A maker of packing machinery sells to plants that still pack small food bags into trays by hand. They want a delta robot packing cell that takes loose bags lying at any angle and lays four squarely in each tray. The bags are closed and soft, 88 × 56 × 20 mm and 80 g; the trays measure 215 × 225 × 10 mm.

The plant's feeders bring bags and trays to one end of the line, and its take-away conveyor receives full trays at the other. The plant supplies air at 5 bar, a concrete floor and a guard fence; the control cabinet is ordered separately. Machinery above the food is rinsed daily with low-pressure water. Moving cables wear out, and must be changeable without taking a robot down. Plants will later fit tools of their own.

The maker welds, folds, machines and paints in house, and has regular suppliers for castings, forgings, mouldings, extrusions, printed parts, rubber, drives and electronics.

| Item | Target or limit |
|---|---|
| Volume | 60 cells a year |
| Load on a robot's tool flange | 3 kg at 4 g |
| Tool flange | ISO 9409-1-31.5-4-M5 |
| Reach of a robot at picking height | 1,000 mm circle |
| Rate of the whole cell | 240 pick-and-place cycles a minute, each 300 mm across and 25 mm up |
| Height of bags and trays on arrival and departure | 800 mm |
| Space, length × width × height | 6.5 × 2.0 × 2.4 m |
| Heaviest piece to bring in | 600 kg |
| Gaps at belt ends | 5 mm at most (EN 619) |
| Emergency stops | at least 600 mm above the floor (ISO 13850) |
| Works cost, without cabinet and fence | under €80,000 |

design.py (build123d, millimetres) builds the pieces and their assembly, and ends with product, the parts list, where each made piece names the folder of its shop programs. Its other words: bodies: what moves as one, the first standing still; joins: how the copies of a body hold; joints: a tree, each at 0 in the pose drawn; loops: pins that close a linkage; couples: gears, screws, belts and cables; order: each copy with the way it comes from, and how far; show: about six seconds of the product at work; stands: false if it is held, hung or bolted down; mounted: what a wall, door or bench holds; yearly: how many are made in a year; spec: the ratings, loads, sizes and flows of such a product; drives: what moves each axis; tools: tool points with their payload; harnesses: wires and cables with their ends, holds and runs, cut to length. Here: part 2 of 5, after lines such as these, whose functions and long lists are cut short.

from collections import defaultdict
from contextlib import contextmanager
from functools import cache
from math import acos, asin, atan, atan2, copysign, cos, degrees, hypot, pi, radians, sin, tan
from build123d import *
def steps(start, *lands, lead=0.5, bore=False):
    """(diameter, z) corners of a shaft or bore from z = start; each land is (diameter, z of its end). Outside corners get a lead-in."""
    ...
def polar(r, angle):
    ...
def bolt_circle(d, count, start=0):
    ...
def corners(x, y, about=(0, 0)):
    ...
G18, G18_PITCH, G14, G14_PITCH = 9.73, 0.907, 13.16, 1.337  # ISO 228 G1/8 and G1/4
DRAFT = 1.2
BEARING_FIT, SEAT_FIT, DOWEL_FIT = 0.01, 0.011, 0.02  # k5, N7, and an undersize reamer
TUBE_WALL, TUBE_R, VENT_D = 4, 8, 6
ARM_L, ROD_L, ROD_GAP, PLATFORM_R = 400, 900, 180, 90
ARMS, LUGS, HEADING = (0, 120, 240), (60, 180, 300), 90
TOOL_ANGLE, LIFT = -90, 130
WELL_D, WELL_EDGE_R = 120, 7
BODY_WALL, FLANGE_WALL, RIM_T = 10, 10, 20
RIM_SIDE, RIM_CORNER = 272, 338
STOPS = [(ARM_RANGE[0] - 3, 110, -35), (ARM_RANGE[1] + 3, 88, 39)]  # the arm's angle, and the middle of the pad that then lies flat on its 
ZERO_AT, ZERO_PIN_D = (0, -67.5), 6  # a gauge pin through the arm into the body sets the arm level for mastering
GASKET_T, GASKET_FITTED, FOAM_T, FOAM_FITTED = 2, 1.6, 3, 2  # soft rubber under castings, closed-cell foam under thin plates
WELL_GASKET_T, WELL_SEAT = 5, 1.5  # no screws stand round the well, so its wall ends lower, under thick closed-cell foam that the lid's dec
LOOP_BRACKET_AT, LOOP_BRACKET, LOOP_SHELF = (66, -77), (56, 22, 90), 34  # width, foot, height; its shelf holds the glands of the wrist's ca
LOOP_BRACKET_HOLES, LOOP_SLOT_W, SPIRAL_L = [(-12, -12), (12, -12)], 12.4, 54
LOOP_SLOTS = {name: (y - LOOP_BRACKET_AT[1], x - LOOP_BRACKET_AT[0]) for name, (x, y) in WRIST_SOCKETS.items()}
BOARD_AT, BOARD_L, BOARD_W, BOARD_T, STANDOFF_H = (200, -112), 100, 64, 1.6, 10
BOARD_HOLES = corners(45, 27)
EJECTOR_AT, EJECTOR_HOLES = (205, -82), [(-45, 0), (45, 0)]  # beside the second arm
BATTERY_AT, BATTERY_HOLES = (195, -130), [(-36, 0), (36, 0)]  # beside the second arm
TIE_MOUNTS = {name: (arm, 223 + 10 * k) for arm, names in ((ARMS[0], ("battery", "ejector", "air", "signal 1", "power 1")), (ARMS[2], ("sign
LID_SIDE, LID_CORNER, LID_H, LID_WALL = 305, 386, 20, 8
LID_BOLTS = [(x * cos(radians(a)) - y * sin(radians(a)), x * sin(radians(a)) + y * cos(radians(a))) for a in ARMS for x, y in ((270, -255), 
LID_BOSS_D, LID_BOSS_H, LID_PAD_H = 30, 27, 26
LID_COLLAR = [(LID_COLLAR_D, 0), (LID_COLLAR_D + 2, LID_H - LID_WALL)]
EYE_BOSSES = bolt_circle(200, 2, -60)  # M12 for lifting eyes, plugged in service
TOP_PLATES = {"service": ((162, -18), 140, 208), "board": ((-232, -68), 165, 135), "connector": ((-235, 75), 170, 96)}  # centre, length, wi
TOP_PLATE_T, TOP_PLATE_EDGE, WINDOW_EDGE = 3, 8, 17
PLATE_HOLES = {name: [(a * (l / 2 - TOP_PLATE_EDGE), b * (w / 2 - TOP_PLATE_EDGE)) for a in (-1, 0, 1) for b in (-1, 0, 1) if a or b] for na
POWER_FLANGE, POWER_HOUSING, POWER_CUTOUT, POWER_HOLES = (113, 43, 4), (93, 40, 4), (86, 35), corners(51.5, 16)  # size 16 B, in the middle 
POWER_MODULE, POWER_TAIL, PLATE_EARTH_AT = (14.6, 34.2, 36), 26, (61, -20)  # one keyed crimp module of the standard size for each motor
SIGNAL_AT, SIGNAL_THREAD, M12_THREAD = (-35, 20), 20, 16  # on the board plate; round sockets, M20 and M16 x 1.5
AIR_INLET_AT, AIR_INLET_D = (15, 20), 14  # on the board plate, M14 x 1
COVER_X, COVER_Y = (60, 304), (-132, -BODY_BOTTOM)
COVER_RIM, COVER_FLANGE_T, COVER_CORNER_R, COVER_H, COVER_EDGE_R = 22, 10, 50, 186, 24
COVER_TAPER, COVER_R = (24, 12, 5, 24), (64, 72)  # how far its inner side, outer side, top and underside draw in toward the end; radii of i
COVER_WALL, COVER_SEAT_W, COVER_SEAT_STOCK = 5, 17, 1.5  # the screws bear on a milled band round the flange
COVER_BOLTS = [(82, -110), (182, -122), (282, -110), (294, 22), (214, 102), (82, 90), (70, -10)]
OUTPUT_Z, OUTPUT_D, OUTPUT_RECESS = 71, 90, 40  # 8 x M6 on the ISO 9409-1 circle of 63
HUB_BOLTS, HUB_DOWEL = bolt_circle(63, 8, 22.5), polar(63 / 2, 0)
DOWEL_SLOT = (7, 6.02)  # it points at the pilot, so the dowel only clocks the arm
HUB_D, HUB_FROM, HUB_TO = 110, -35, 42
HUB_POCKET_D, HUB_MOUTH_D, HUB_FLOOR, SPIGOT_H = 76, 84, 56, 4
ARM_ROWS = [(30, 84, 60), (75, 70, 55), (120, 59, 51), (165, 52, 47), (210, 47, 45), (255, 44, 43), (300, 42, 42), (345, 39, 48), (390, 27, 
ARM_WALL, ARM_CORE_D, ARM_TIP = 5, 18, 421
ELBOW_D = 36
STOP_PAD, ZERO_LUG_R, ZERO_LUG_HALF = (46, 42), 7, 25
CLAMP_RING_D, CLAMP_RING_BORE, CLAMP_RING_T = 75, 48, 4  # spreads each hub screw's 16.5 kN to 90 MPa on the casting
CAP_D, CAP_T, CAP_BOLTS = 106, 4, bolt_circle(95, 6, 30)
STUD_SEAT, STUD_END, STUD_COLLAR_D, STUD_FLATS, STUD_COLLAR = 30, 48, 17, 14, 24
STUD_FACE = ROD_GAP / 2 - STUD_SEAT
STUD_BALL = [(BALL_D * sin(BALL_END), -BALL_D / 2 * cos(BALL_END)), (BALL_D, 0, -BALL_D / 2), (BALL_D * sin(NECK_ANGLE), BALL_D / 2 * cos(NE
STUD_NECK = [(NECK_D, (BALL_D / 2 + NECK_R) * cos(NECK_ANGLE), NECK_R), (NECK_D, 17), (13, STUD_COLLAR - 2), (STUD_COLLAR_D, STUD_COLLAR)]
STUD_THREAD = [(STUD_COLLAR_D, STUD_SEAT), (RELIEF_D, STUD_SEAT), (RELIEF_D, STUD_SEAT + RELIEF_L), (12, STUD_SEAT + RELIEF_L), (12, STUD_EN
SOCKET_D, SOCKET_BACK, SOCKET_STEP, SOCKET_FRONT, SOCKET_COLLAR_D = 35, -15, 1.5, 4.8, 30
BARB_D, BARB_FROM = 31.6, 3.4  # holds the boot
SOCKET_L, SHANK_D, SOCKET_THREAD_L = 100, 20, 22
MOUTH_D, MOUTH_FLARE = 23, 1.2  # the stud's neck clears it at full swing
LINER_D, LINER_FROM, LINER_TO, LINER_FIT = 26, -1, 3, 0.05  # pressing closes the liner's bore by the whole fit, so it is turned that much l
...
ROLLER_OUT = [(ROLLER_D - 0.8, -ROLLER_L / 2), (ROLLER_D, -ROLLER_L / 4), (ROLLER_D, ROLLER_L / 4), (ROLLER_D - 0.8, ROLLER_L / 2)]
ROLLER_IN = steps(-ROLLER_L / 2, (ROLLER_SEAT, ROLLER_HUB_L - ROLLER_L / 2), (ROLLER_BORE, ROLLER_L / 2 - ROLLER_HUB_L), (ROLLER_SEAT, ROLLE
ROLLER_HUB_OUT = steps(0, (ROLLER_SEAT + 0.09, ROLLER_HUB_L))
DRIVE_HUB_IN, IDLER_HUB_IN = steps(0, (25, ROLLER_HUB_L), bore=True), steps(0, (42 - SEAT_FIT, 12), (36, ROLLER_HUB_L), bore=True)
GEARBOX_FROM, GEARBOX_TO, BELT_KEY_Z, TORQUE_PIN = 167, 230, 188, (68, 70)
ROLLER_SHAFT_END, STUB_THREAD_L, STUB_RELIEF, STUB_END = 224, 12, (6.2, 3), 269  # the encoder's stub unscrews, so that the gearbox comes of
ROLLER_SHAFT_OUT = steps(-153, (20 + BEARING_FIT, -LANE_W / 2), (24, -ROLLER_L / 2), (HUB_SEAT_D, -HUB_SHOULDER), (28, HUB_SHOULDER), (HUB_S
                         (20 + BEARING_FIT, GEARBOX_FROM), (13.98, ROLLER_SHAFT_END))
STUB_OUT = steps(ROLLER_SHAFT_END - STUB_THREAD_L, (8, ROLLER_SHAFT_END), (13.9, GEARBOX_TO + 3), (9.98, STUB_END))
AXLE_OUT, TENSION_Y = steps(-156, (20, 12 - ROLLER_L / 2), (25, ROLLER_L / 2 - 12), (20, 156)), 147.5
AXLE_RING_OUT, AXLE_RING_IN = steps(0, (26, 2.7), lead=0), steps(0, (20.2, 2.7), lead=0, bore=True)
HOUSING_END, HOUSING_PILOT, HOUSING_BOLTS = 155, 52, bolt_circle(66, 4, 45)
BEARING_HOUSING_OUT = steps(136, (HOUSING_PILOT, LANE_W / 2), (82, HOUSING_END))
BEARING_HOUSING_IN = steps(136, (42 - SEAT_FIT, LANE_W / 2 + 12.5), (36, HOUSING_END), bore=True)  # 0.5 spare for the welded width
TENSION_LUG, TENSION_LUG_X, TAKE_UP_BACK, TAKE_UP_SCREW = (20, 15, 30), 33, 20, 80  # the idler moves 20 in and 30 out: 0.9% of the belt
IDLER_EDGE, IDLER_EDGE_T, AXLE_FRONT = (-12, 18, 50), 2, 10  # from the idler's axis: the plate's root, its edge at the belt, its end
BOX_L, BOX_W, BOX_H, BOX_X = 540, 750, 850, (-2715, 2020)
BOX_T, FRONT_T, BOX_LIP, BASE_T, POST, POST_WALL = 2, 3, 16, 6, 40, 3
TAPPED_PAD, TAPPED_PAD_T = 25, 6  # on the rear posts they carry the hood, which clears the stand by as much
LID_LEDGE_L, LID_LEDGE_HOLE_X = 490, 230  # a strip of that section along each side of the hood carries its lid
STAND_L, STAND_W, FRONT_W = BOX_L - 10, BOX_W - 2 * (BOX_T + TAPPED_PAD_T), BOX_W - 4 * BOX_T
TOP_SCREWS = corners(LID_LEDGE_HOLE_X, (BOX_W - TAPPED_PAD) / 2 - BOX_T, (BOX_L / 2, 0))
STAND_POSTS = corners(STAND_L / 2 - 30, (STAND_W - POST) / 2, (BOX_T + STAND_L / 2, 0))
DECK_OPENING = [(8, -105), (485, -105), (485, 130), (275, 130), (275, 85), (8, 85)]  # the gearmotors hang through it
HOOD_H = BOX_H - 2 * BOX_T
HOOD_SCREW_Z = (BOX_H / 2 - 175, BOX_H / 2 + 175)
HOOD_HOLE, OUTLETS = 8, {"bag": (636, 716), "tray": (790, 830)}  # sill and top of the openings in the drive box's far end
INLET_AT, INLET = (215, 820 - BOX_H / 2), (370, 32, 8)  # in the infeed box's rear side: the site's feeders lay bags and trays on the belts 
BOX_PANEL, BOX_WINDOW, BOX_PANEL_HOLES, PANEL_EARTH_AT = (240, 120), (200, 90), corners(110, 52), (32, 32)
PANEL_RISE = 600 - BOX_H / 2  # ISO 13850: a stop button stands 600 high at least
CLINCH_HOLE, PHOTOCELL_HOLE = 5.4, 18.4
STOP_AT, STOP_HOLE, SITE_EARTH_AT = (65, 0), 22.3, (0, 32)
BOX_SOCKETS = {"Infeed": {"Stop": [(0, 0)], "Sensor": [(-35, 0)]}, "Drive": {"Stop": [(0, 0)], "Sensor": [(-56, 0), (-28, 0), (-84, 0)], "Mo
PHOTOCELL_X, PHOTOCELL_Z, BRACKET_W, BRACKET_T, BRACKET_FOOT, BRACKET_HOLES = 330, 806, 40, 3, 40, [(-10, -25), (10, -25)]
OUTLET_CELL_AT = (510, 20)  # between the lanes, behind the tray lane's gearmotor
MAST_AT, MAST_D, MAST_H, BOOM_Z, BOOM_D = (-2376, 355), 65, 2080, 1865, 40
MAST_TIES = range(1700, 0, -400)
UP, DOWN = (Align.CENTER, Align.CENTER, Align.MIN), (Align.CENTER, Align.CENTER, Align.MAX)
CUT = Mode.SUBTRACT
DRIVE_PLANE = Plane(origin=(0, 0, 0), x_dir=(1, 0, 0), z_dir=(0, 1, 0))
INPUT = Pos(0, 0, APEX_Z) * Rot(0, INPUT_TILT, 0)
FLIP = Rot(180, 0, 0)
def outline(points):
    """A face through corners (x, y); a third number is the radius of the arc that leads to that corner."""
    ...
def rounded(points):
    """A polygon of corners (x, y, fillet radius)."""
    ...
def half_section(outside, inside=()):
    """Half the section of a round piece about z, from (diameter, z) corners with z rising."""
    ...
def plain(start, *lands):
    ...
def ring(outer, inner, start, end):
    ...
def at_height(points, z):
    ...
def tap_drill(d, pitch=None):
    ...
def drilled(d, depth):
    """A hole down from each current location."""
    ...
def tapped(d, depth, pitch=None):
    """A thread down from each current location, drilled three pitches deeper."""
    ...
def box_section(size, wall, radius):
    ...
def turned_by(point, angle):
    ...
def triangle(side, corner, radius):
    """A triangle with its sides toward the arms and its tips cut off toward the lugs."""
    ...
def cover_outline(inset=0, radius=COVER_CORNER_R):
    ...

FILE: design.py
SHELF_HOLES = [turned_by((x + at[0], y + at[1]), arm) for at, holes, arm in ((BOARD_AT, BOARD_HOLES, ARMS[0]), (EJECTOR_AT, EJECTOR_HOLES, ARMS[1]), (BATTERY_AT, BATTERY_HOLES, ARMS[1])) for x, y in holes]
TIE_MOUNT_HOLES = [polar(r, arm) for arm, r in TIE_MOUNTS.values()]
LID_PLATE_HOLES = [(x + at[0], y + at[1]) for name, (at, _, _) in TOP_PLATES.items() for x, y in PLATE_HOLES[name]]


def lid_recess():
    with BuildPart() as recess:
        extrude(triangle(RIM_SIDE, RIM_CORNER, 30), LID_H - LID_WALL, taper=15)
    return recess.part


def lid_casting(stock=0):
    """The lid before its holes, with stock on the bosses and pads."""
    deck = LID_H - LID_WALL
    with BuildPart() as lid:
        extrude(triangle(LID_SIDE, LID_CORNER, 40), LID_H, taper=25)
        fillet(lid.edges().group_by(Axis.Z)[-1], 8)
        with at_height(LID_BOLTS + EYE_BOSSES, 0):
            Cone(LID_BOSS_D / 2, LID_BOSS_D / 2 - (LID_BOSS_H + stock) * tan(radians(10)), LID_BOSS_H + stock, align=UP)
        for at, length, width in TOP_PLATES.values():
            with BuildSketch(Plane.XY.offset(deck)), Locations(at):
                RectangleRounded(length + 4, width + 4, 8)
            extrude(amount=LID_PAD_H + stock - deck, taper=5)
        add(lid_recess(), mode=CUT)
        revolve(half_section(LID_COLLAR))
        Cone(WELL_D / 2, WELL_D / 2 + 1, LID_H, align=UP, mode=CUT)
        fillet(lid.edges().filter_by(GeomType.CIRCLE).sort_by_distance((0, 0, 2 * LID_H))[0], WELL_EDGE_R)
        for at, length, width in TOP_PLATES.values():
            with BuildSketch(Plane.XY.offset(deck)), Locations(at):
                RectangleRounded(length - 2 * WINDOW_EDGE, width - 2 * WINDOW_EDGE, 6)
            extrude(amount=LID_H, taper=-3, mode=CUT)
    return lid.part


def make_lid():
    with BuildPart() as lid:
        add(lid_casting())
        with at_height(LID_BOLTS, LID_BOSS_H):
            drilled(9, LID_BOSS_H)
        with at_height(EYE_BOSSES, LID_BOSS_H):
            drilled(12, LID_BOSS_H)
        with at_height(LID_PLATE_HOLES, LID_PAD_H):
            tapped(5, 8.5)
    return lid.part


def make_lid_gasket():
    with BuildPart() as gasket:
        with BuildSketch():
            add(triangle(LID_SIDE, LID_CORNER, 40))
            add(triangle(RIM_SIDE, RIM_CORNER, 30), mode=CUT)
            with Locations(LID_BOLTS):
                Circle(4.5, mode=CUT)
        extrude(amount=GASKET_T)
    return gasket.part


def make_well_gasket():
    with BuildPart() as gasket:
        with BuildSketch():
            Circle(WELL_D / 2 + BODY_WALL)
            Circle(WELL_D / 2, mode=CUT)
        extrude(amount=WELL_GASKET_T)
    return gasket.part


def top_plate(name):
    with BuildPart() as plate:
        with BuildSketch():
            RectangleRounded(*TOP_PLATES[name][1:], 6)
            with Locations(PLATE_HOLES[name]):
                Circle(5.5 / 2, mode=CUT)
        extrude(amount=TOP_PLATE_T)
    return plate.part


def plate_gasket(name):
    _, length, width = TOP_PLATES[name]
    with BuildPart() as gasket:
        with BuildSketch():
            RectangleRounded(length, width, 6)
            RectangleRounded(length - 2 * WINDOW_EDGE, width - 2 * WINDOW_EDGE, 6, mode=CUT)
            with Locations(PLATE_HOLES[name]):
                Circle(5.5 / 2, mode=CUT)
        extrude(amount=FOAM_T)
    return gasket.part


def make_service_gasket():
    return plate_gasket("service")


def make_board_gasket():
    return plate_gasket("board")


def make_connector_gasket():
    return plate_gasket("connector")


def make_socket_gasket():
    with BuildPart() as gasket:
        with BuildSketch():
            RectangleRounded(*POWER_FLANGE)
            Rectangle(*POWER_CUTOUT, mode=CUT)
            with Locations(POWER_HOLES):
                Circle(4.2 / 2, mode=CUT)
        extrude(amount=FOAM_T)
    return gasket.part


def make_service_plate():
    return top_plate("service")


def make_board_plate():
    with BuildPart() as plate:
        add(top_plate("board"))
        for at, d in ((SIGNAL_AT, SIGNAL_THREAD + 0.3), (AIR_INLET_AT, AIR_INLET_D)):
            with at_height([at], TOP_PLATE_T):
                drilled(d, TOP_PLATE_T)
    return plate.part


def make_connector_plate():
    with BuildPart() as plate:
        add(top_plate("connector"))
        Box(*POWER_CUTOUT, TOP_PLATE_T, align=UP, mode=CUT)
        for places, d in ((POWER_HOLES, 4), ([PLATE_EARTH_AT], CLINCH_HOLE)):
            with at_height(places, TOP_PLATE_T):
                drilled(d, TOP_PLATE_T)
    return plate.part


def cover_section(z, wall):
    (x0, x1), (y0, y1), (upper, lower) = COVER_X, COVER_Y, (r - wall for r in COVER_R)
    inner, outer, top, under = (COVER_RIM + wall + taper * z / COVER_H for taper in COVER_TAPER)
    return Pos(0, 0, z) * rounded([(x0 + inner, y0 + top, upper), (x1 - outer, y0 + top, upper), (x1 - outer, y1 - under, lower), (x0 + inner, y1 - under, lower)])


def cover_form(wall=0):
    """The tapering can over a motor, or with a wall the room inside it."""
    with BuildPart() as form:
        loft([cover_section(z, wall) for z in (0, COVER_H - wall)], ruled=True)
        fillet(form.edges().group_by(Axis.Z)[-1], COVER_EDGE_R - wall)
    return form.part


def cover_outside():
    with BuildPart() as cover:
        add(cover_form())
        extrude(cover_outline(), COVER_FLANGE_T + COVER_SEAT_STOCK, taper=3)
        fillet(cover.faces().filter_by(Plane.XY).sort_by(Axis.Z)[1].inner_wires()[0].edges(), 4)
    return cover.part


def make_drive_cover():
    with BuildPart() as cover:
        add(cover_outside())
        add(cover_form(COVER_WALL), mode=CUT)
        with BuildSketch(Plane.XY.offset(COVER_FLANGE_T)):
            add(cover_outline())
            add(cover_outline(COVER_SEAT_W, COVER_CORNER_R - COVER_SEAT_W), mode=CUT)
        extrude(amount=COVER_SEAT_STOCK, mode=CUT)
        with at_height(COVER_BOLTS, COVER_FLANGE_T):
            drilled(6.6, COVER_FLANGE_T)
    return cover.part


def make_cover_gasket():
    with BuildPart() as gasket:
        with BuildSketch():
            add(cover_outline())
            add(cover_outline(COVER_RIM, 35), mode=CUT)
            with Locations(COVER_BOLTS):
                Circle(3.3, mode=CUT)
        extrude(amount=GASKET_T)
    return gasket.part


def make_encoder_board():
    with BuildPart() as board:
        with BuildSketch():
            Rectangle(BOARD_L, BOARD_W)
            with Locations(BOARD_HOLES):
                Circle(1.6, mode=CUT)
        extrude(amount=BOARD_T)
    return board.part


# ======== Upper arm


def oval_loft(rows):
    """A smooth solid along x through ellipses (x, height, width)."""
    with BuildPart() as solid:
        for x, height, width in rows:
            with BuildSketch(Plane.YZ.offset(x)):
                with BuildLine():
                    Spline([(height / 2 * c, width / 2 * s) for c, s in bolt_circle(2, 12, 90)], periodic=True)
                make_face()
        loft()
    return solid.part


@cache
def arm_outside(stock=0):
    """Hub, tapering shank, elbow head, stop pads and mastering lug, with stock on the faces that are machined."""
    neck, top, end = OUTPUT_D + 2 * stock, OUTPUT_Z + SPIGOT_H + stock, STUD_FACE + stock
    with BuildPart() as arm:
        revolve(half_section([(HUB_D - 3, HUB_FROM - stock), (HUB_D, 0), (HUB_D - 3, HUB_TO - 4), (HUB_D - 11, HUB_TO, -4.2), (neck + stock, HUB_TO), (neck, top)]))
        add(oval_loft(ARM_ROWS))
        revolve(Pos(ARM_L, 0, 0) * half_section([(ELBOW_D - 8, -end), (ELBOW_D, 0), (ELBOW_D - 8, end)]), Axis((ARM_L, 0, 0), (0, 0, 1)))
        with Locations(Plane.YZ.offset(ARM_L)):
            Cone(ARM_CORE_D / 2 + 6, ARM_CORE_D / 2 + 4, ARM_TIP - ARM_L, align=UP)
        for _, x, y in STOPS:
            with BuildSketch(), Locations((x, y / 2)):
                RectangleRounded(STOP_PAD[0], abs(y), 2)
            extrude(amount=STOP_PAD[1] / 2, both=True, taper=DRAFT)
        with BuildSketch():
            SlotCenterPoint(Vector(ZERO_AT) * 0.8, ZERO_AT, 2 * ZERO_LUG_R)
        extrude(amount=ZERO_LUG_HALF, both=True, taper=DRAFT)
    return arm.part


@cache
def arm_room():
    """The cored passage from the hub to the tip."""
    with BuildPart() as room:
        rows = [(x, height - 2 * ARM_WALL, width - 2 * ARM_WALL) for x, height, width in ARM_ROWS[:-1]]
        add(oval_loft([(0, *rows[0][1:]), *rows[1:], (rows[-1][0] + 25, ARM_CORE_D + 3, ARM_CORE_D + 20)]))
        with Locations(Plane.YZ.offset(rows[-1][0])):
            Cylinder(ARM_CORE_D / 2, ARM_TIP - rows[-1][0], align=UP)
    return room.part


def make_upper_arm():
    top = OUTPUT_Z + SPIGOT_H
    with BuildPart() as arm:
        add(arm_outside())
        add(arm_room(), mode=CUT)
        revolve(half_section(plain(HUB_FROM, (HUB_MOUTH_D, HUB_TO - 10), (HUB_POCKET_D, HUB_FLOOR))), mode=CUT)
        revolve(half_section(plain(OUTPUT_Z - 1, (HUB_D, top)), steps(OUTPUT_Z - 3, (OUTPUT_D, OUTPUT_Z), (OUTPUT_RECESS - 0.03, top), lead=1)), mode=CUT)
        with at_height(HUB_BOLTS, OUTPUT_Z):
            drilled(6.6, OUTPUT_Z - HUB_FLOOR)
        with BuildSketch(Plane.XY.offset(HUB_FLOOR)), Locations(HUB_DOWEL):
            SlotOverall(*DOWEL_SLOT)
        extrude(amount=OUTPUT_Z - HUB_FLOOR, mode=CUT)
        with at_height([ZERO_AT], ZERO_LUG_HALF):
            drilled(ZERO_PIN_D, 2 * ZERO_LUG_HALF)
        with Locations(Rot(180, 0, 0)), at_height(CAP_BOLTS, -HUB_FROM):
            tapped(4, 10)
        with Locations(Rot(0, 0, 0), Rot(180, 0, 0)), Locations((ARM_L, 0, STUD_FACE)):
            tapped(12, 22)
    return arm.part


def make_clamp_ring():
    with BuildPart() as clamp:
        with BuildSketch():
            Circle(CLAMP_RING_D / 2)
            Circle(CLAMP_RING_BORE / 2, mode=CUT)
            with Locations(HUB_BOLTS):
                Circle(6.6 / 2, mode=CUT)
        extrude(amount=CLAMP_RING_T)
    return clamp.part


CAP_OUT = steps(-5, (HUB_MOUTH_D - 0.2, 0), (CAP_D, CAP_T), lead=1)


def make_hub_cap():
    with BuildPart() as cap:
        revolve(half_section(CAP_OUT))
        with at_height(CAP_BOLTS, CAP_T):
            drilled(4.5, CAP_T)
    return cap.part


def make_cap_gasket():
    with BuildPart() as gasket:
        with BuildSketch():
            Circle(CAP_D / 2)
            Circle(HUB_MOUTH_D / 2 + 0.2, mode=CUT)
            with Locations(CAP_BOLTS):
                Circle(4.2 / 2, mode=CUT)
        extrude(amount=GASKET_T)
    return gasket.part


# ======== Ball joints, rods and ties


def spanner_flats(across, start, end):
    with Locations((0, across / 2 + 5, start), (0, -across / 2 - 5, start)):
        Box(30, 10, end - start, align=UP, mode=CUT)


def make_ball_stud():
    with BuildPart() as stud:
        revolve(half_section(STUD_BALL + STUD_NECK + STUD_THREAD))
        spanner_flats(STUD_FLATS, STUD_COLLAR - 2, STUD_SEAT)
    return stud.part


@cache
def socket_casting(stock=0):
    """The head lies about x, with the stud toward +x and stock on its back; the shank runs along z."""
    with BuildPart() as socket:
        revolve(half_section([(13, 12), (SHANK_D - 2, 40), (SHANK_D - 2, 72), (SHANK_D + 1, 80), (SHANK_D + 1, SOCKET_L)]))
        with Locations(Plane.YZ.offset(SOCKET_STEP)):
            Box(SOCKET_D, SOCKET_D, SHANK_D, align=UP, mode=CUT)
        head = [(SOCKET_D - 2, SOCKET_BACK - stock)] * bool(stock) + [(SOCKET_D - 2, SOCKET_BACK), (SOCKET_D, -8), (SOCKET_D, SOCKET_STEP), (SOCKET_COLLAR_D, SOCKET_STEP)]
        barb = [(SOCKET_COLLAR_D, BARB_FROM), (BARB_D, BARB_FROM), (BARB_D - 1, SOCKET_FRONT)]
        revolve(Rot(0, 90, 0) * half_section(head + barb), Axis.X)
        with Locations(Pos(0, 0, TIE_AT) * Rot(90, 0, 0)):
            Cylinder(6.5, SHANK_D)
    return socket.part


def make_ball_socket():
    with BuildPart() as socket:
        add(socket_casting())
        with Locations(Rot(0, -90, 0) * Pos(0, 0, -SOCKET_BACK)):
            drilled(MOUTH_D, SOCKET_FRONT - SOCKET_BACK)
            drilled(LINER_D, LINER_TO - SOCKET_BACK)
            drilled(SOCKET_LID_M - SOCKET_LID_PITCH, SOCKET_LID_DEPTH + SOCKET_LID_RUN_OUT)
            drilled(SOCKET_LID_M, SOCKET_LID_DEPTH)
        with Locations(Plane.YZ.offset(SOCKET_FRONT)):
            Cone(MOUTH_D / 2, MOUTH_D / 2 + MOUTH_FLARE, MOUTH_FLARE, align=DOWN, mode=CUT)
        with Locations((0, 0, SOCKET_L)):
            tapped(12, SOCKET_THREAD_L)
        with Locations(Pos(0, 0, TIE_AT) * Rot(90, 0, 0)):
            Hole(PIVOT_SEAT / 2)
    return socket.part


def make_liner():
    with BuildPart() as liner:
        revolve(half_section(LINER_OUT, LINER_IN))
    return liner.part


def make_ball_cup():
    with BuildPart() as cup:
        revolve(half_section(BALL_CUP_OUT, BALL_CUP_IN))
    return cup.part


def make_socket_lid():
    d, start, width = SOCKET_LID_RELIEF
    with BuildPart() as lid:
        revolve(half_section(SOCKET_LID_OUT, SOCKET_LID_IN))
        revolve(ring(SOCKET_D, d, start, start + width), mode=CUT)
        with Locations(Rot(180, 0, 0)), at_height(SOCKET_LID_KEYS, -SOCKET_LID_BACK):
            drilled(3, 3)
    return lid.part


def make_boot():
    with BuildPart() as boot:
        revolve(Plane.XZ * outline(BOOT_SECTION))
    return boot.part


def make_rod_end():
    with BuildPart() as end:
        revolve(half_section(ROD_END_OUT, ROD_END_IN))
        spanner_flats(ROD_END_FLATS, ROD_END_COLLAR, ROD_FROM - 2)
    return end.part


def make_tie_plate():
    with BuildPart() as plate:
        with BuildSketch():
            SlotCenterToCenter(ROD_GAP, TIE_W)
            with Locations(corners(TIE_BOLT_X / 2, TIE_WAIST / 2 + 10)):
                SlotCenterToCenter(20, 20, mode=CUT)
            with Locations((-71, 0), (71, 0)):
                SlotOverall(16, 6, mode=CUT)
        extrude(amount=TIE_T)
        for d, places in TIE_HOLES.items():
            with at_height(places, TIE_T):
                drilled(d, TIE_T)
    return plate.part


TIE_HOLES = {BUSH_D: [(-ROD_GAP / 2, 0), (0, 0), (ROD_GAP / 2, 0)], SPACER_BORE: [(TIE_BOLT_X, 0)], 4: [(-TIE_BOLT_X, 0)]}


def spacer_outside(length):
    return steps(0, (SPACER_D, length), lead=0.3)


def spacer(length):
    with BuildPart() as sleeve:
        revolve(half_section(spacer_outside(length), plain(0, (SPACER_BORE, length))))
    return sleeve.part


def make_tie_spacer():
    return spacer(TIE_GAP)


def make_link_spacer():
    return spacer(LINK_GAP)


def make_rod_collar():
    with BuildPart() as collar:
        revolve(half_section(COLLAR_OUT))
        with Locations(Rot(90, 0, 0)):
            Hole(COLLAR_BORE / 2)
        Hole(PIVOT_SEAT / 2)
    return collar.part


# ======== Wrist drive

NOSE_SCREWS = [Pos(0, 0, NOSE_SCREW_Z) * Rot(0, 0, a) * Rot(0, 90, 0) for a in (45, 135, 225, 315)]
WRIST_GLAND = Pos(0, -WRIST_D / 2 - GLAND_PAD_H, WRIST_GLAND_Z) * Rot(90, 0, 0)
MOTOR_MOUTH = Pos(0, -WRIST_MOTOR_SQUARE / 2 - MOTOR_SOCKETS[2], WRIST_GLAND_Z) * Rot(90, 0, 0)


def make_wrist_nose():
    d, start, width = NOSE_GROOVE
    with BuildPart() as nose:
        revolve(half_section(NOSE_OUT, NOSE_IN))
        revolve(ring(WRIST_D, d, start, start + width), mode=CUT)
        with Locations(Rot(180, 0, 0)), at_height(GEARHEAD_BOLTS, -NOSE_Z):
            tapped(4, 10)
        with Locations(NOSE_SCREWS), Locations((0, 0, NOSE_SPIGOT_D / 2)):
            tapped(4, 9)
        with Locations([Pos(0, 0, LINK_AT) * Rot(a, 0, 0) * Pos(0, 0, COLLAR_L / 2) for a in (90, -90)]):
            Box(NOSE_NECK_D, NOSE_FLAT, 5, align=UP, mode=CUT)
            drilled(PIVOT_SEAT, COLLAR_L / 2)
    return nose.part

def gland_window():
    """A cross, which leaves an even rim and a boss for each screw."""
    with BuildSketch() as window:
        for arm in GLAND_WINDOW:
            RectangleRounded(*arm)
    return window.sketch


def wrist_cover_casting():
    """A can over the wrist motor that narrows to a tongue between the upper tie's plates."""
    with BuildPart() as cover:
        revolve(half_section(WRIST_CAN))
        with BuildSketch(Plane.XZ):
            add(outline([(TONGUE_R, TIE_AT), (17, TIE_AT + 62), (-17, TIE_AT + 62), (-TONGUE_R, TIE_AT)]))
            with Locations((0, TIE_AT)):
                Circle(TONGUE_R)
        extrude(amount=SHANK_D / 2, both=True)
        with BuildSketch(Plane(WRIST_GLAND)):
            RectangleRounded(*GLAND_PLATE)
        extrude(amount=-WRIST_D / 4)
        with BuildSketch(Plane(WRIST_GLAND)):
            add(gland_window())
        extrude(amount=-WRIST_D / 4, mode=CUT)
        revolve(half_section(WRIST_ROOM), mode=CUT)
    return cover.part


def make_wrist_cover():
    with BuildPart() as cover:
        add(wrist_cover_casting())
        revolve(half_section([(COVER_BORE, NOSE_Z - 1), (COVER_BORE, NOSE_STEP - 1), (COVER_BORE + 2, NOSE_STEP)]), mode=CUT)
        with Locations(WRIST_GLAND), Locations(GLAND_PLATE_HOLES):
            tapped(4, 8)
        with Locations(NOSE_SCREWS), Locations((0, 0, WRIST_D / 2)):
            drilled(4.5, 2 * WRIST_WALL)
        with BuildSketch(Plane.XZ), Locations((0, TIE_AT)):
            SlotOverall(*GUIDE_SLOT, rotation=90)
        extrude(amount=SHANK_D, both=True, mode=CUT)
    return cover.part


def make_gland_plate():
    with BuildPart() as plate:
        with BuildSketch():
            RectangleRounded(*GLAND_PLATE)
            with Locations(GLAND_PLATE_HOLES):
                Circle(4.5 / 2, mode=CUT)
        extrude(amount=GLAND_PLATE_T)
        with at_height(GLAND_PLACES.values(), GLAND_PLATE_T):
            drilled(12, GLAND_PLATE_T)
    return plate.part


def make_gland_gasket():
    with BuildPart() as gasket:
        with BuildSketch():
            RectangleRounded(*GLAND_PLATE)
            add(gland_window(), mode=CUT)
            with Locations(GLAND_PLATE_HOLES):
                Circle(4.2 / 2, mode=CUT)
        extrude(amount=GASKET_T)
    return gasket.part


def make_guide_roller():
    with BuildPart() as roller:
        revolve(half_section(GUIDE_OUT))
        Hole(GUIDE_BORE / 2)
    return roller.part


def make_guide_pin():
    with BuildPart() as pin:
        revolve(half_section(GUIDE_PIN_OUT))
    return pin.part


def make_coupling():
    with BuildPart() as coupling:
        revolve(half_section(COUPLING_OUT, COUPLING_IN))
        with Locations((0, 0, COUPLING_Z)):
            Box(COUPLING_KEYWAY_TO, COUPLING_KEYWAY_W, COUPLING_END - COUPLING_Z, align=(Align.MIN, Align.CENTER, Align.MIN), mode=CUT)
        with Locations(Pos(COUPLING_D / 2, 0, COUPLING_SCREW_Z) * Rot(0, 90, 0)):
            drilled(4, COUPLING_D / 4)
    return coupling.part


SHAFT_PIN = Pos(0, 0, ROD_L - YOKE_PIN) * Rot(0, 90, 0)


def make_wrist_shaft():
    with BuildPart() as shaft:
        revolve(half_section(SHAFT_OUT))
        extrude(keyseat(*SHAFT_KEYSEAT), SHAFT_D, mode=CUT)
        with Locations(SHAFT_PIN):
            Hole(CROSS_PIN_D / 2)
    return shaft.part


# ======== Platform

STUD_SEATS = [Rot(0, 0, arm) * Pos(PLATFORM_R, side * STUD_FACE, 0) * Rot(-90 * side, 0, 0) for arm in ARMS for side in (-1, 1)]
GREASE_PORT = Pos(-GREASE_R, 0, GREASE_Z) * Rot(0, -90, 0)


def notch_plan(d):
    """The notch for the universal joint, seen from above: it is open toward the first pair of rods."""
    with BuildSketch() as plan:
        SlotCenterPoint((NOTCH_X + BELLY_R, 0), (NOTCH_X, 0), d)
    return plan.sketch


def over_bridge():
    """What stays free above the bridge, seen from the side."""
    x = PLATFORM_R + BAR_R
    return Plane.XZ * outline([(0, RIM_Z), (PLATFORM_R, RIM_Z), (PLATFORM_R, 0), (x + 1, 0), (x + 1 - BRIDGE_TOP, BRIDGE_TOP), (2 * x, BRIDGE_TOP), (2 * x, JOINT_T), (0, JOINT_T)])


def input_boss():
    """The tilted boss round the input shaft; it walls the notch, and opens into a bridge under the universal joint."""
    wide = NOTCH_D + 2 * NOTCH_WALL
    with BuildPart() as boss:
        lands = [(CARTRIDGE_D + 4, INPUT_FLOOR - 6), (CARTRIDGE_D + 10, INPUT_FLOOR - 3), (CARTRIDGE_D + 10, 100), (wide, CARTRIDGE_SEAT - 8), (wide, JOINT_T + 20)]
        revolve(INPUT * Rot(0, 0, -90) * half_section(lands), Axis.Z.located(INPUT), 180)
        with BuildSketch(Plane(INPUT * Plane.YZ.location)):
            add(outline([*((d / 2, t) for d, t in lands), *((-d / 2, t) for d, t in reversed(lands))]))
        extrude(amount=-20)
        extrude(over_bridge(), wide, both=True, mode=CUT)
    return boss.part


def belly(wall=0):
    """Half the section of the casing's round belly, or of the room in it."""
    if not wall:
        return half_section([(CASE_D, BELLY_BOTTOM), (2 * BELLY_R, 0, -BELLY_ARC), (2 * BELLY_R, RIM_Z)])
    arc, centre, mouth = BELLY_ARC - wall, BELLY_R - BELLY_ARC, BELLY_R - BELLY_RIM * wall / BELLY_WALL
    floor, knee = centre + (arc**2 - BELLY_FLOOR**2) ** 0.5, -((arc**2 - (mouth - centre) ** 2) ** 0.5)
    return half_section([(2 * floor, BELLY_FLOOR), (2 * mouth, knee, -arc), (2 * mouth, RIM_Z)])


@cache
def platform_outside(stock=0):
    with BuildPart() as outside:
        revolve(belly())
        revolve(half_section(plain(CASE_BOTTOM - stock, (CASE_D, BELLY_BOTTOM), (UNION_D, UNION_TOP))))
        with PolarLocations(PLATFORM_R, 3):
            Cylinder(BAR_R, 2 * (STUD_FACE + stock), rotation=(90, 0, 180))
        add(input_boss())
        with BuildSketch(Plane.YZ.offset(-GREASE_R)):
            SlotCenterPoint((0, GREASE_Z + GREASE_PAD_D), (0, GREASE_Z), GREASE_PAD_D)
        extrude(amount=GREASE_R / 2)
    return outside.part


def platform_room():
    """The hollow under the wrist cap: gear case, air union, notch and the bosses for studs and screws stand in it."""
    with BuildPart() as room:
        revolve(belly(BELLY_WALL))
        revolve(half_section(CASE_INSIDE), mode=CUT)
        with BuildSketch(Plane.XY.offset(RIM_Z)):
            add(notch_plan(NOTCH_D + 2 * NOTCH_WALL))
            with PolarLocations(PLATFORM_R, 3), GridLocations(0, 2 * STUD_FACE, 1, 2):
                RectangleRounded(2 * BAR_R + 2, 2 * STUD_BOSS_L, 5)
            for at in map(Vector, WRIST_CAP_BOLTS):
                SlotCenterPoint(at + at.normalized() * WRIST_CAP_BOSS_D, at, WRIST_CAP_BOSS_D)
        extrude(amount=BELLY_FLOOR - RIM_Z, mode=CUT)
    return room.part


def platform_notch(grow=0):
    """The room over the input shaft's cartridge."""
    d = NOTCH_D + 2 * grow
    with BuildPart() as notch:
        with BuildSketch(Plane(INPUT).offset(CARTRIDGE_SEAT + NOTCH_SEAT_STOCK - grow)):
            SlotCenterPoint((-BELLY_R, 0), (0, 0), d)
        extrude(amount=JOINT_T)
        extrude(notch_plan(d), BELLY_R, both=True, mode=Mode.INTERSECT)
    return notch.part


@cache
def platform_casting(stock=0):
    with BuildPart() as platform:
        add(platform_outside(stock))
        add(platform_room(), mode=CUT)
        add(platform_notch(), mode=CUT)
        with Locations(FLARE_AT):
            Cone(NOTCH_D / 2 - 2, FLARE_R, RIM_Z, align=UP, mode=CUT)
        with BuildSketch(), Locations(NOTCH_DRAIN_AT):
            SlotOverall(*NOTCH_DRAIN)
        extrude(amount=BELLY_BOTTOM, mode=CUT)
    return platform.part


def make_platform():
    with BuildPart() as platform:
        add(platform_casting())
        air_way = (tap_drill(G18, G18_PITCH), UNION_TOP - UNION_THREAD_L), (G18, UNION_TOP)
        revolve(Rot(0, 0, 90) * half_section([(CHAMBER_D + 2, CASE_BOTTOM), *plain(CASE_BOTTOM + 1, *CASE_BORES, *air_way)]), mode=CUT)
        with Locations(INPUT * Pos(0, 0, CARTRIDGE_SEAT)):
            Cylinder(NOTCH_SEAT_D / 2, 2 * NOTCH_SEAT_STOCK, align=UP, mode=CUT)
            drilled(CARTRIDGE_D, CARTRIDGE_SEAT - INPUT_FLOOR)
            Cone(CARTRIDGE_D / 2, CARTRIDGE_D / 2 + CARTRIDGE_LEAD_W, CARTRIDGE_LEAD, align=DOWN, mode=CUT)
            with Locations(CARTRIDGE_BOLTS):
                tapped(4, 8)
        with Locations(Rot(180, 0, 0)), at_height(CASE_BOLTS, -CASE_BOTTOM):
            tapped(4, 10)
        with at_height(WRIST_CAP_BOLTS, RIM_Z):
            tapped(4, 10)
        with Locations(STUD_SEATS):
            tapped(12, 21)
        with Locations(GREASE_PORT):
            drilled(tap_drill(6), GREASE_R - CHAMBER_D / 4)
            drilled(6, GREASE_THREAD_L)
    return platform.part


def lobe_section(angle, wall):
    """A radial section of the wrist cap: it rises from the air union to its crest, and rounds down to the rim."""
    inner, outer, low = WRIST_CAP_BORE / 2 + wall, BELLY_R - wall, VALLEY_H - wall
    high, knee = low + (LOBE_H - VALLEY_H) * sin(radians(180 * angle / ARMS[1])) ** 2, (inner + LOBE_CREST_R) / 2
    with BuildSketch(Plane(Rot(0, 0, angle) * Plane.XZ.location)) as section:
        with BuildLine():
            Bezier((inner, low), (knee, low), (knee, high), (LOBE_CREST_R, high))
            Bezier((LOBE_CREST_R, high), (0.4 * LOBE_CREST_R + 0.6 * outer, high), (outer, 0.6 * high), (outer, 0))
            Polyline((outer, 0), (inner, 0), (inner, low))
        make_face()
    return section.sketch


def lobe(wall=0, short=0):
    """One lobe from valley to valley, or with a wall the room under it."""
    with BuildPart() as swell:
        loft([lobe_section(short + (ARMS[1] - 2 * short) * k / 12, wall) for k in range(13)])
    return swell.part


def cap_notch(wall=0):
    with BuildSketch() as notch:
        add(notch_plan(NOTCH_D + 2 * wall))
        with Locations(FLARE_AT):
            Circle(FLARE_R + wall)
    return notch.sketch


def wrist_cap_room():
    with BuildPart() as room:
        with PolarLocations(0, 3):
            add(lobe(WRIST_CAP_WALL, WRIST_CAP_RIB))
        with BuildSketch():
            add(cap_notch(WRIST_CAP_WALL))
            with Locations(WRIST_CAP_BOLTS[0]):
                Rectangle(2 * WRIST_CAP_BOSS_D, WRIST_CAP_BOSS_D + WRIST_CAP_WALL)
        extrude(amount=LOBE_H, mode=CUT)
    return room.part


def make_wrist_cap():
    """z = 0 on the casing's rim."""
    with BuildPart() as cap:
        with PolarLocations(0, 3):
            add(lobe())
        add(wrist_cap_room(), mode=CUT)
        extrude(cap_notch(), LOBE_H, mode=CUT)
        with at_height(WRIST_CAP_BOLTS, LOBE_H):
            drilled(9, LOBE_H - WRIST_CAP_SEAT)
            drilled(4.5, LOBE_H)
    return cap.part


def tooth_gap(gear, height):
    """Corners of one gap of a straight bevel gear, centred on +x, in the plane at this height above the apex: flanks are arcs through the spherical involute, the root is round."""
    teeth, cone, shift = gear
    base = asin(sin(cone) * cos(radians(PRESSURE_ANGLE)))
    root, tip = (cone + (shift + depth) * MODULE / CONE_DISTANCE for depth in (-1, 1.25))

    def unwound(angle):
        return acos(cos(angle) / cos(base)) / sin(base) - acos(tan(base) / tan(angle)) if angle > base else 0

    def flank(angle):
        half = (pi / 2 - 2 * shift * tan(radians(PRESSURE_ANGLE)) + BACKLASH / 2 / MODULE) / teeth - unwound(cone) + unwound(angle)
        return Vector(polar(height * tan(angle), degrees(half)))

    foot, low, middle, high = (flank(a) for a in (root, base, (base + tip) / 2, tip))
    radius = (middle - low).length * (high - middle).length * (high - low).length / (2 * (middle - low).cross(high - low).length)
    return [(high.X, high.Y), (low.X, low.Y, radius), (foot.X, foot.Y), (foot.X, -foot.Y, -foot.Y * foot.length / foot.X), (low.X, -low.Y), (high.X, -high.Y, radius)]


def tooth_gap_solid(gear, face, apex=0):
    with BuildPart() as gap:
        loft([Plane.XY.offset(z) * outline(tooth_gap(gear, z - apex)) for z in (face[0] - 0.2, face[1] + 0.2)], ruled=True)
    return gap.part


def make_bevel_pinion():
    d, start, width = PINION_GROOVE
    with BuildPart() as pinion:
        revolve(half_section(PINION_OUT))
        with PolarLocations(0, PINION_TEETH, 180 / PINION_TEETH):
            add(tooth_gap_solid(PINION, PINION_FACE), mode=CUT)
        revolve(ring(2 * d, d, start, start + width), mode=CUT)
        with Locations(Pos(0, 0, JOINT_T - YOKE_PIN) * Rot(0, 90, 0)):
            Hole(CROSS_PIN_D / 2)
    return pinion.part


def make_bevel_wheel():
    with BuildPart() as wheel:
        revolve(Rot(0, 0, 180 / WHEEL_TEETH) * half_section(WHEEL_OUT, WHEEL_IN))
        with PolarLocations(0, WHEEL_TEETH):
            add(tooth_gap_solid(WHEEL, WHEEL_FACE, APEX_Z), mode=CUT)
        with Locations((0, 0, KEY_Z)):
            Box(KEYWAY_TO, KEY_W, 40, align=(Align.MIN, Align.CENTER, Align.CENTER), mode=CUT)
    return wheel.part


def make_pinion_cartridge():
    d, start, width = CARTRIDGE_GROOVE
    with BuildPart() as cartridge:
        revolve(half_section(CARTRIDGE_OUT, CARTRIDGE_IN))
        revolve(ring(CARTRIDGE_FLANGE_D, d, start, start + width), mode=CUT)
        with at_height(CARTRIDGE_BOLTS, CARTRIDGE_TOP):
            drilled(4.5, CARTRIDGE_TOP - CARTRIDGE_SEAT)
    return cartridge.part


def make_mesh_shim():
    with BuildPart() as shim:
        with BuildSketch():
            Circle(CARTRIDGE_FLANGE_D / 2)
            Circle(MESH_SHIM_BORE / 2, mode=CUT)
            with Locations(CARTRIDGE_BOLTS):
                Circle(4.5 / 2, mode=CUT)
        extrude(amount=MESH_SHIM_T)
    return shim.part


def keyseat(shaft_d, z, length, width, depth):
    """The floor of a keyseat on the +x side of a shaft along z."""
    with BuildSketch(Plane.YZ.offset(shaft_d / 2 - depth)) as sketch, Locations((0, z)):
        SlotOverall(length, width, rotation=90)
    return sketch.sketch


def make_tool_spindle():
    d, start, width = SPINDLE_GROOVE
    with BuildPart() as spindle:
        revolve(half_section(SPINDLE_OUT, SPINDLE_IN))
        revolve(ring(2 * d, d, start, start + width), mode=CUT)
        extrude(keyseat(SPINDLE_D, KEY_Z, KEY_L, KEY_W, KEY_DEPTH), KEY_W, mode=CUT)
        with at_height([*FLANGE_BOLTS, FLANGE_DOWEL], FLANGE_Z + FLANGE_T):
            drilled(5, FLANGE_T)
    return spindle.part


def make_bearing_retainer():
    d, start, width = RETAINER_GROOVE
    clip_d, clip_z, clip_w = RETAINER_CLIP
    with BuildPart() as retainer:
        revolve(half_section(RETAINER_OUT, RETAINER_IN))
        revolve(ring(CASE_D, d, start, start + width), mode=CUT)
        revolve(half_section(plain(clip_z, (clip_d, clip_z + clip_w))), mode=CUT)
        with at_height(CASE_BOLTS, CASE_BOTTOM):
            drilled(4.5, CASE_BOTTOM - RETAINER_Z)
        with Locations(TOOL_ZERO):
            drilled(TOOL_ZERO_D, 2 * TOOL_ZERO_D)
    return retainer.part


TOOL_ZERO = Pos(TOOL_ZERO_R, 0, RETAINER_Z) * FLIP


def make_suction_plate():
    length, width, depth, radius = GRIPPER_POCKET
    with BuildPart() as plate:
        with BuildSketch():
            RectangleRounded(GRIPPER_L, GRIPPER_W, GRIPPER_R)
        extrude(amount=-GRIPPER_T)
        revolve(half_section([(FLANGE_RECESS - 0.04, 0), *steps(0, (FLANGE_RECESS - 0.04, GRIPPER_SPIGOT_H))[2:]]))
        with BuildSketch(Plane.XY.offset(-GRIPPER_T)), Locations(GRIPPER_POCKETS):
            RectangleRounded(length, width, radius)
        extrude(amount=depth, mode=CUT)
        with Locations((0, 0, GRIPPER_SPIGOT_H)):
            drilled(AIR_D, GRIPPER_SPIGOT_H - GALLERY_Z)
        with Locations(GALLERY_MOUTHS):
            drilled(GALLERY_D, GRIPPER_L / 2)
            drilled(10, 13)
        with Locations(FLANGE_DOWEL):
            drilled(5 - DOWEL_FIT, 6)
        with Locations(polar(TOOL_ZERO_R, -TOOL_ANGLE)):
            drilled(TOOL_ZERO_D, GRIPPER_T)
        with Locations(Pos(0, 0, -GRIPPER_T) * Rot(180, 0, 0)):
            with Locations(CUPS):
                drilled(tap_drill(G18, G18_PITCH), GRIPPER_T + GALLERY_Z)
                drilled(G18, 9)
            with Locations(FLANGE_BOLTS):
                drilled(5.5, GRIPPER_T)
                drilled(10, 5.5)
    return plate.part


GALLERY_MOUTHS = [Pos(side * GRIPPER_L / 2, 0, GALLERY_Z) * Rot(0, 90 * side, 0) for side in (-1, 1)]


# ======== Lanes


RETURN_HOLES = [Pos(x, RAIL_T / 2, RETURN_Z - RAIL_TOP + RAIL_H / 2) * Rot(-90, 0, 0) for x in RETURN_ROLLERS]


def make_side_rail():
    with BuildPart() as rail:
        Box(SIDE_RAIL_L, RAIL_T, RAIL_H)
        with Locations(RETURN_HOLES):
            drilled(6.6, RAIL_T)
    return rail.part


def channel(width, height, t):
    """A sheet folded twice, back along y = 0 and legs toward -y, with an inside radius of one thickness."""
    w = width / 2
    return rounded([(-w, -height, 0), (t - w, -height, 0), (t - w, -t, t), (w - t, -t, t), (w - t, -height, 0), (w, -height, 0), (w, 0, 2 * t), (-w, 0, 2 * t)])


def make_slider_bed():
    with BuildPart() as bed:
        extrude(Plane.YZ * channel(LANE_IN, BED_H, BED_T), BED_L / 2, both=True)
    return bed.part


def cheek_outline(slot, back=0, overhang=0):
    """About the roller's axis, x toward the lane's end, with a slot that the roller slides into; an overhanging cheek steps down under the tray chute."""
    top, bottom, inner = RAIL_TOP - ROLLER_Z, DECK_Z - ROLLER_Z, -CHEEK_IN - overhang
    end = [(CHEEK_OUT, bottom, 5), (CHEEK_OUT, top, 10)]
    if overhang:
        x, z = OUTLET_CHEEK_STEP
        end = [(OUTLET_CHEEK_OUT, bottom, 5), (OUTLET_CHEEK_OUT, z, 3), (x, z, 0), (x, top, 0)]
    with BuildSketch() as sketch:
        add(rounded([(inner, top - RAIL_H, 0), (-CHEEK_FOOT - overhang, bottom, 0), *end, (inner, top, 0)]))
        with Locations((CHEEK_OUT, 0)):
            SlotCenterToCenter(2 * (CHEEK_OUT + back), slot, mode=CUT)
    return sketch.sketch


TORQUE_HOLES = corners(*TORQUE_PIN)[:2]
CHEEK_THREADS = {lane: HOUSING_BOLTS + bolts for lane, bolts in CHUTE_BOLTS.items()}


def drive_cheek(lane):
    with BuildPart() as cheek:
        with BuildSketch():
            add(cheek_outline(26, overhang=OVERHANG[lane]))
            Circle(HOUSING_PILOT / 2 + 0.15, mode=CUT)
            with Locations(TORQUE_HOLES):
                Circle(4.5, mode=CUT)
        extrude(amount=RAIL_T)
        with at_height(CHEEK_THREADS[lane], RAIL_T):
            drilled(6, RAIL_T)
    return cheek.part


def make_head_cheek():
    return drive_cheek("bag")


def make_outlet_cheek():
    return drive_cheek("tray")


def make_tail_cheek():
    with BuildPart() as cheek:
        extrude(cheek_outline(20.4, TAKE_UP_BACK), RAIL_T)
    return cheek.part


def make_lane_sole():
    with BuildPart() as sole:
        with BuildSketch():
            Rectangle(SOLE_L, LANE_IN)
            with Locations(SOLE_BOLTS):
                Circle(4.5, mode=CUT)
        extrude(amount=SOLE_T)
    return sole.part


CHUTE_HOLES = {lane: [turned_by(Vector(at) - Vector(CHUTE_AT[lane]), CHUTE_SLOPE * (lane == "bag")) for at in bolts] for lane, bolts in CHUTE_BOLTS.items()}


def chute_ramps():
    """The corners that are cut off a wall of the bag chute."""
    with BuildSketch() as sketch:
        for end, run in ((0, CHUTE_RAMPS[0]), (CHUTE_L["bag"], -CHUTE_RAMPS[1])):
            add(outline([(end, CHUTE_LIP), (end + run, CHUTE_H), (end, CHUTE_H)]))
    return sketch.sketch


def make_bag_chute():
    with BuildPart() as slide:
        extrude(Plane.YZ * Rot(0, 0, 180) * channel(LANE_IN, CHUTE_H, CHUTE_T), CHUTE_L["bag"], dir=(1, 0, 0))
        extrude(Plane.XZ * chute_ramps(), LANE_W, both=True, mode=CUT)
        with Locations(Plane.XZ), Locations(CHUTE_HOLES["bag"]):
            Hole(6.6 / 2)
    return slide.part


def make_tray_chute():
    """A short level plate with two ears and an apron folded down."""
    (start, end, drop), (width, depth), length, t = CHUTE_EARS, CHUTE_APRON, CHUTE_L["tray"], CHUTE_T
    apron = [(end, -t, 0), (length - t, -t, t), (length - t, -depth, 0), (length, -depth, 0), (length, 0, 2 * t), (end, 0, 0)]
    with BuildPart() as plate:
        Box(length - 2 * t, LANE_W - 2 * t, t, align=(Align.MIN, Align.CENTER, Align.MAX))
        extrude(Plane.YZ.offset(start) * channel(LANE_W + 2 * t, drop, t), end - start, dir=(1, 0, 0))
        extrude(Plane.XZ * rounded(apron), width / 2, both=True)
        with Locations(Plane.XZ), Locations(CHUTE_HOLES["tray"]):
            Hole(6.6 / 2)
    return plate.part


def make_tray_guide():
    with BuildPart() as guide:
        extrude(rounded(TRAY_GUIDE), GUIDE_T)
    return guide.part


def make_idler_edge():
    """About the idler's axis, x toward the lane's end: a plate on the cheeks, level with the belt, with a stiffening apron and an ear folded down before each end of the axle."""
    (root, edge, end), t, front, top = IDLER_EDGE, IDLER_EDGE_T, AXLE_FRONT, RAIL_TOP - ROLLER_Z + IDLER_EDGE_T
    width, depth = CHUTE_APRON
    ear = [(front, -front, 0), (front + t, -front, 0), (front + t, top, 2 * t), (root, top, 0), (root, top - t, 0), (front, top - t, t)]
    apron = [(edge + t, top - t, 0), (end - t, top - t, t), (end - t, top - depth, 0), (end, top - depth, 0), (end, top, 2 * t), (edge + t, top, 0)]
    with BuildPart() as plate:
        extrude(Plane.XZ * rounded(ear), TENSION_Y + 7, both=True)
        with Locations((front - t - 1, 0, 0)):
            Box(end, 2 * (TENSION_Y - 7), 4 * top, align=(Align.MIN, Align.CENTER, Align.CENTER), mode=CUT)
        with Locations((root, 0, top)):
            Box(end - 2 * t - root, LANE_W - 1, t, align=(Align.MIN, Align.CENTER, Align.MAX))
        with Locations((edge, 0, 0)):
            Box(end, LANE_IN, 4 * top, align=(Align.MAX, Align.CENTER, Align.CENTER), mode=CUT)
        extrude(Plane.XZ * rounded(apron), width / 2, both=True)
        with Locations([Pos(front + t, side * TENSION_Y, 0) * Rot(0, 90, 0) for side in (-1, 1)]):
            drilled(8.5, t)
    return plate.part


def make_tension_lug():
    with BuildPart() as lug:
        Box(*TENSION_LUG)
    return lug.part


def make_roller_tube():
    with BuildPart() as tube:
        revolve(half_section(ROLLER_OUT, ROLLER_IN))
    return tube.part


def make_drive_hub():
    with BuildPart() as hub:
        revolve(half_section(ROLLER_HUB_OUT, DRIVE_HUB_IN))
    return hub.part


def make_idler_hub():
    with BuildPart() as hub:
        revolve(half_section(ROLLER_HUB_OUT, IDLER_HUB_IN))
    return hub.part


BELT_KEYSEAT = (14, BELT_KEY_Z, 25, 5, 3)  # DIN 6885 A 5 x 5 x 25


def make_roller_shaft():
    with BuildPart() as shaft:
        revolve(half_section(ROLLER_SHAFT_OUT))
        extrude(keyseat(*BELT_KEYSEAT), 5, mode=CUT)
        with Locations((0, 0, ROLLER_SHAFT_END)):
            tapped(8, STUB_THREAD_L + 2)
    return shaft.part


def make_encoder_stub():
    d, length = STUB_RELIEF
    with BuildPart() as stub:
        revolve(half_section(STUB_OUT))
        revolve(ring(2 * d, d, ROLLER_SHAFT_END - length, ROLLER_SHAFT_END), mode=CUT)
    return stub.part


def make_idler_axle():
    with BuildPart() as axle:
        revolve(half_section(AXLE_OUT))
        with Locations([Pos(0, 0, side * TENSION_Y) * Rot(0, 90, 0) for side in (-1, 1)]):
            Hole(8 / 2)
    return axle.part


def make_axle_ring():
    with BuildPart() as spacer_ring:
        revolve(half_section(AXLE_RING_OUT, AXLE_RING_IN))
    return spacer_ring.part


def make_bearing_housing():
    with BuildPart() as housing:
        revolve(half_section(BEARING_HOUSING_OUT, BEARING_HOUSING_IN))
        with at_height(HOUSING_BOLTS, HOUSING_END):
            drilled(6.6, HOUSING_END - LANE_W / 2)
            drilled(11, 5)
    return housing.part


# ======== End boxes


def make_stand_base():
    with BuildPart() as base:
        with BuildSketch(), Locations((BOX_T + STAND_L / 2, 0)):
            RectangleRounded(STAND_L, STAND_W, 3)
            RectangleRounded(STAND_L - 130, STAND_W - 130, 30, mode=CUT)
            with Locations(corners(STAND_L / 2 - 30, STAND_W / 4)):
                Circle(7, mode=CUT)  # for M12 floor anchors
        extrude(amount=BASE_T)
    return base.part


DECK_HOLES = {8: [(x - BOX_X[1], side * LANE_PITCH / 2 + y) for x, side in LANES.values() for _, y in SOLE_BOLTS],
              6: [(PHOTOCELL_X - y, LANE_PITCH / 2 + x) for x, y in BRACKET_HOLES] + [(OUTLET_CELL_AT[0] - x, OUTLET_CELL_AT[1] - y) for x, y in BRACKET_HOLES]}


def make_stand_deck():
    with BuildPart() as deck:
        with BuildSketch():
            with Locations((BOX_T + STAND_L / 2, 0)):
                RectangleRounded(STAND_L, STAND_W, 3)
            add(rounded([(x, y, 20) for x, y in DECK_OPENING]), mode=CUT)
        extrude(amount=DECK_T)
        for d, places in DECK_HOLES.items():
            with at_height(places, DECK_T):
                drilled(d, DECK_T)
    return deck.part


def make_stand_post():
    with BuildPart() as post:
        extrude(Plane.XY.offset(BASE_T) * box_section(POST, POST_WALL, 2 * POST_WALL), DECK_Z - DECK_T - BASE_T)
        with Locations([Pos(0, POST / 2, z) * Rot(-90, 0, 0) for z in HOOD_SCREW_Z]):
            drilled(VENT_D, POST_WALL)
    return post.part


def make_tapped_pad():
    with BuildPart() as pad:
        Box(TAPPED_PAD, TAPPED_PAD, TAPPED_PAD_T, align=UP)
        Hole(5 / 2)
    return pad.part


def make_lid_ledge():
    with BuildPart() as ledge:
        Box(LID_LEDGE_L, TAPPED_PAD, TAPPED_PAD_T, align=UP)
        with GridLocations(2 * LID_LEDGE_HOLE_X, 0, 2, 1):
            Hole(5 / 2)
    return ledge.part


def make_box_front():
    with BuildPart() as front:
        with BuildSketch():
            Rectangle(FRONT_W, BOX_H - BOX_LIP - 1, align=(Align.CENTER, Align.MIN))
            with Locations([(side * LANE_PITCH / 2, BOX_H) for side in (-1, 1)]):
                RectangleRounded(LANE_W + 4, 2 * (BOX_H - RAIL_TOP + RAIL_H + 2), 2, mode=CUT)
        extrude(amount=FRONT_T)
    return front.part


HOOD_HOLES = [(x, z - BOX_H / 2) for x, _ in STAND_POSTS[:2] for z in HOOD_SCREW_Z]


def box_hood(panel_z):
    """Three sides of an end box, about its mid height; the screws and the socket window are in the +y side."""
    with BuildPart() as hood:
        extrude(Pos(BOX_L, 0, 0) * Rot(0, 0, -90) * channel(BOX_W, BOX_L, BOX_T), HOOD_H / 2, both=True)
        with Locations(DRIVE_PLANE.offset(BOX_W / 2)):
            with Locations(HOOD_HOLES):
                drilled(HOOD_HOLE, BOX_T)
            with Locations((BOX_L / 2, -panel_z)):
                Box(*BOX_WINDOW, BOX_T, align=DOWN, mode=CUT)
                with Locations(BOX_PANEL_HOLES):
                    drilled(CLINCH_HOLE, BOX_T)
    return hood.part

def make_infeed_hood():
    """It is fitted upside down."""
    with BuildPart() as hood:
        add(box_hood(-PANEL_RISE))
        with BuildSketch(DRIVE_PLANE.offset(BOX_W / 2)), Locations(INLET_AT):
            RectangleRounded(*INLET)
        extrude(amount=-BOX_T, mode=CUT)
    return hood.part


def hood_outlets():
    """Full trays and missed bags leave by these; x across the line, y down from the hood's mid height."""
    with BuildSketch() as sketch:
        for lane, (sill, top) in OUTLETS.items():
            with Locations((LANES[lane][1] * LANE_PITCH / 2, (BOX_H - sill - top) / 2)):
                RectangleRounded(LANE_IN, top - sill, 8)
    return sketch.sketch


def make_drive_hood():
    with BuildPart() as hood:
        add(box_hood(PANEL_RISE))
        extrude(Plane((BOX_L, 0, 0), x_dir=(0, 1, 0), z_dir=(-1, 0, 0)) * hood_outlets(), BOX_T, mode=CUT)
    return hood.part


def box_top_outline():
    return rounded([(3 * BOX_T, -BOX_W / 2, 0), (BOX_L, -BOX_W / 2, 2 * BOX_T), (BOX_L, BOX_W / 2, 2 * BOX_T), (3 * BOX_T, BOX_W / 2, 0)])


def make_box_top():
    """A lid on four screws: belts are tensioned and tracked, and drives are changed, from above."""
    t = BOX_T
    with BuildPart() as top:
        extrude(box_top_outline(), t)
        lip = rounded([(0, t - BOX_LIP, 0), (t, t - BOX_LIP, 0), (t, 0, t), (3 * t, 0, 0), (3 * t, t, 0), (0, t, 2 * t)])
        extrude(Plane.XZ * lip, FRONT_W / 2, both=True)
        with at_height(TOP_SCREWS, t):
            drilled(HOOD_HOLE, t)
    return top.part


def box_panel(end):
    with BuildPart() as panel:
        with BuildSketch():
            RectangleRounded(*BOX_PANEL, 6)
            with Locations(BOX_PANEL_HOLES):
                Circle(4.5 / 2, mode=CUT)
            with Locations(STOP_AT):
                Circle(STOP_HOLE / 2, mode=CUT)
            with Locations([at for places in BOX_SOCKETS[end].values() for at in places]):
                Circle((M12_THREAD + 0.3) / 2, mode=CUT)
        extrude(amount=TOP_PLATE_T)
    return panel.part


def make_drive_panel():
    with BuildPart() as panel:
        add(box_panel("Drive"))
        for at, d in ((PANEL_EARTH_AT, CLINCH_HOLE), (SITE_EARTH_AT, 6)):
            with at_height([at], TOP_PLATE_T):
                drilled(d, TOP_PLATE_T)
    return panel.part


def make_infeed_panel():
    return box_panel("Infeed")


BRACKET_H = PHOTOCELL_Z - DECK_Z + 20


def angle_section(foot, height):
    t = BRACKET_T
    return Plane.YZ * rounded([(-foot, 0, 0), (t, 0, 2 * t), (t, height, 0), (0, height, 0), (0, t, t), (-foot, t, 0)])


def make_photocell_bracket():
    with BuildPart() as bracket:
        extrude(angle_section(BRACKET_FOOT, BRACKET_H), BRACKET_W / 2, both=True)
        with at_height(BRACKET_HOLES, BRACKET_T):
            drilled(6.6, BRACKET_T)
        with Locations(Pos(0, 0, PHOTOCELL_Z - DECK_Z) * Rot(90, 0, 0)):
            drilled(PHOTOCELL_HOLE, BRACKET_T)
    return bracket.part


def loop_slots():
    """They are open to the shelf's edge, so that the glands come out with their cables."""
    with BuildSketch() as sketch:
        for x, y in LOOP_SLOTS.values():
            SlotCenterPoint((x, LOOP_SHELF), (x, y), LOOP_SLOT_W)
    return sketch.sketch


def make_loop_bracket():
    (width, foot, height), t = LOOP_BRACKET, BRACKET_T
    section = [(-foot, 0, 0), (t, 0, 2 * t), (t, height - t, t), (LOOP_SHELF, height - t, 0), (LOOP_SHELF, height, 0), (0, height, 2 * t), (0, t, t), (-foot, t, 0)]
    with BuildPart() as bracket:
        extrude(Plane.YZ * rounded(section), width / 2, both=True)
        extrude(Plane.XY.offset(height) * loop_slots(), -t, mode=CUT)
        with at_height(LOOP_BRACKET_HOLES, t):
            drilled(5.5, t)
    return bracket.part


# ======== Camera stand


MAST_SADDLES = [Pos(0, MAST_D / 2, z) * Rot(-90, 0, 0) for z in MAST_TIES]
BOOM_SADDLE = Pos(0, BOOM_D / 2, 120) * Rot(-90, 0, 0)
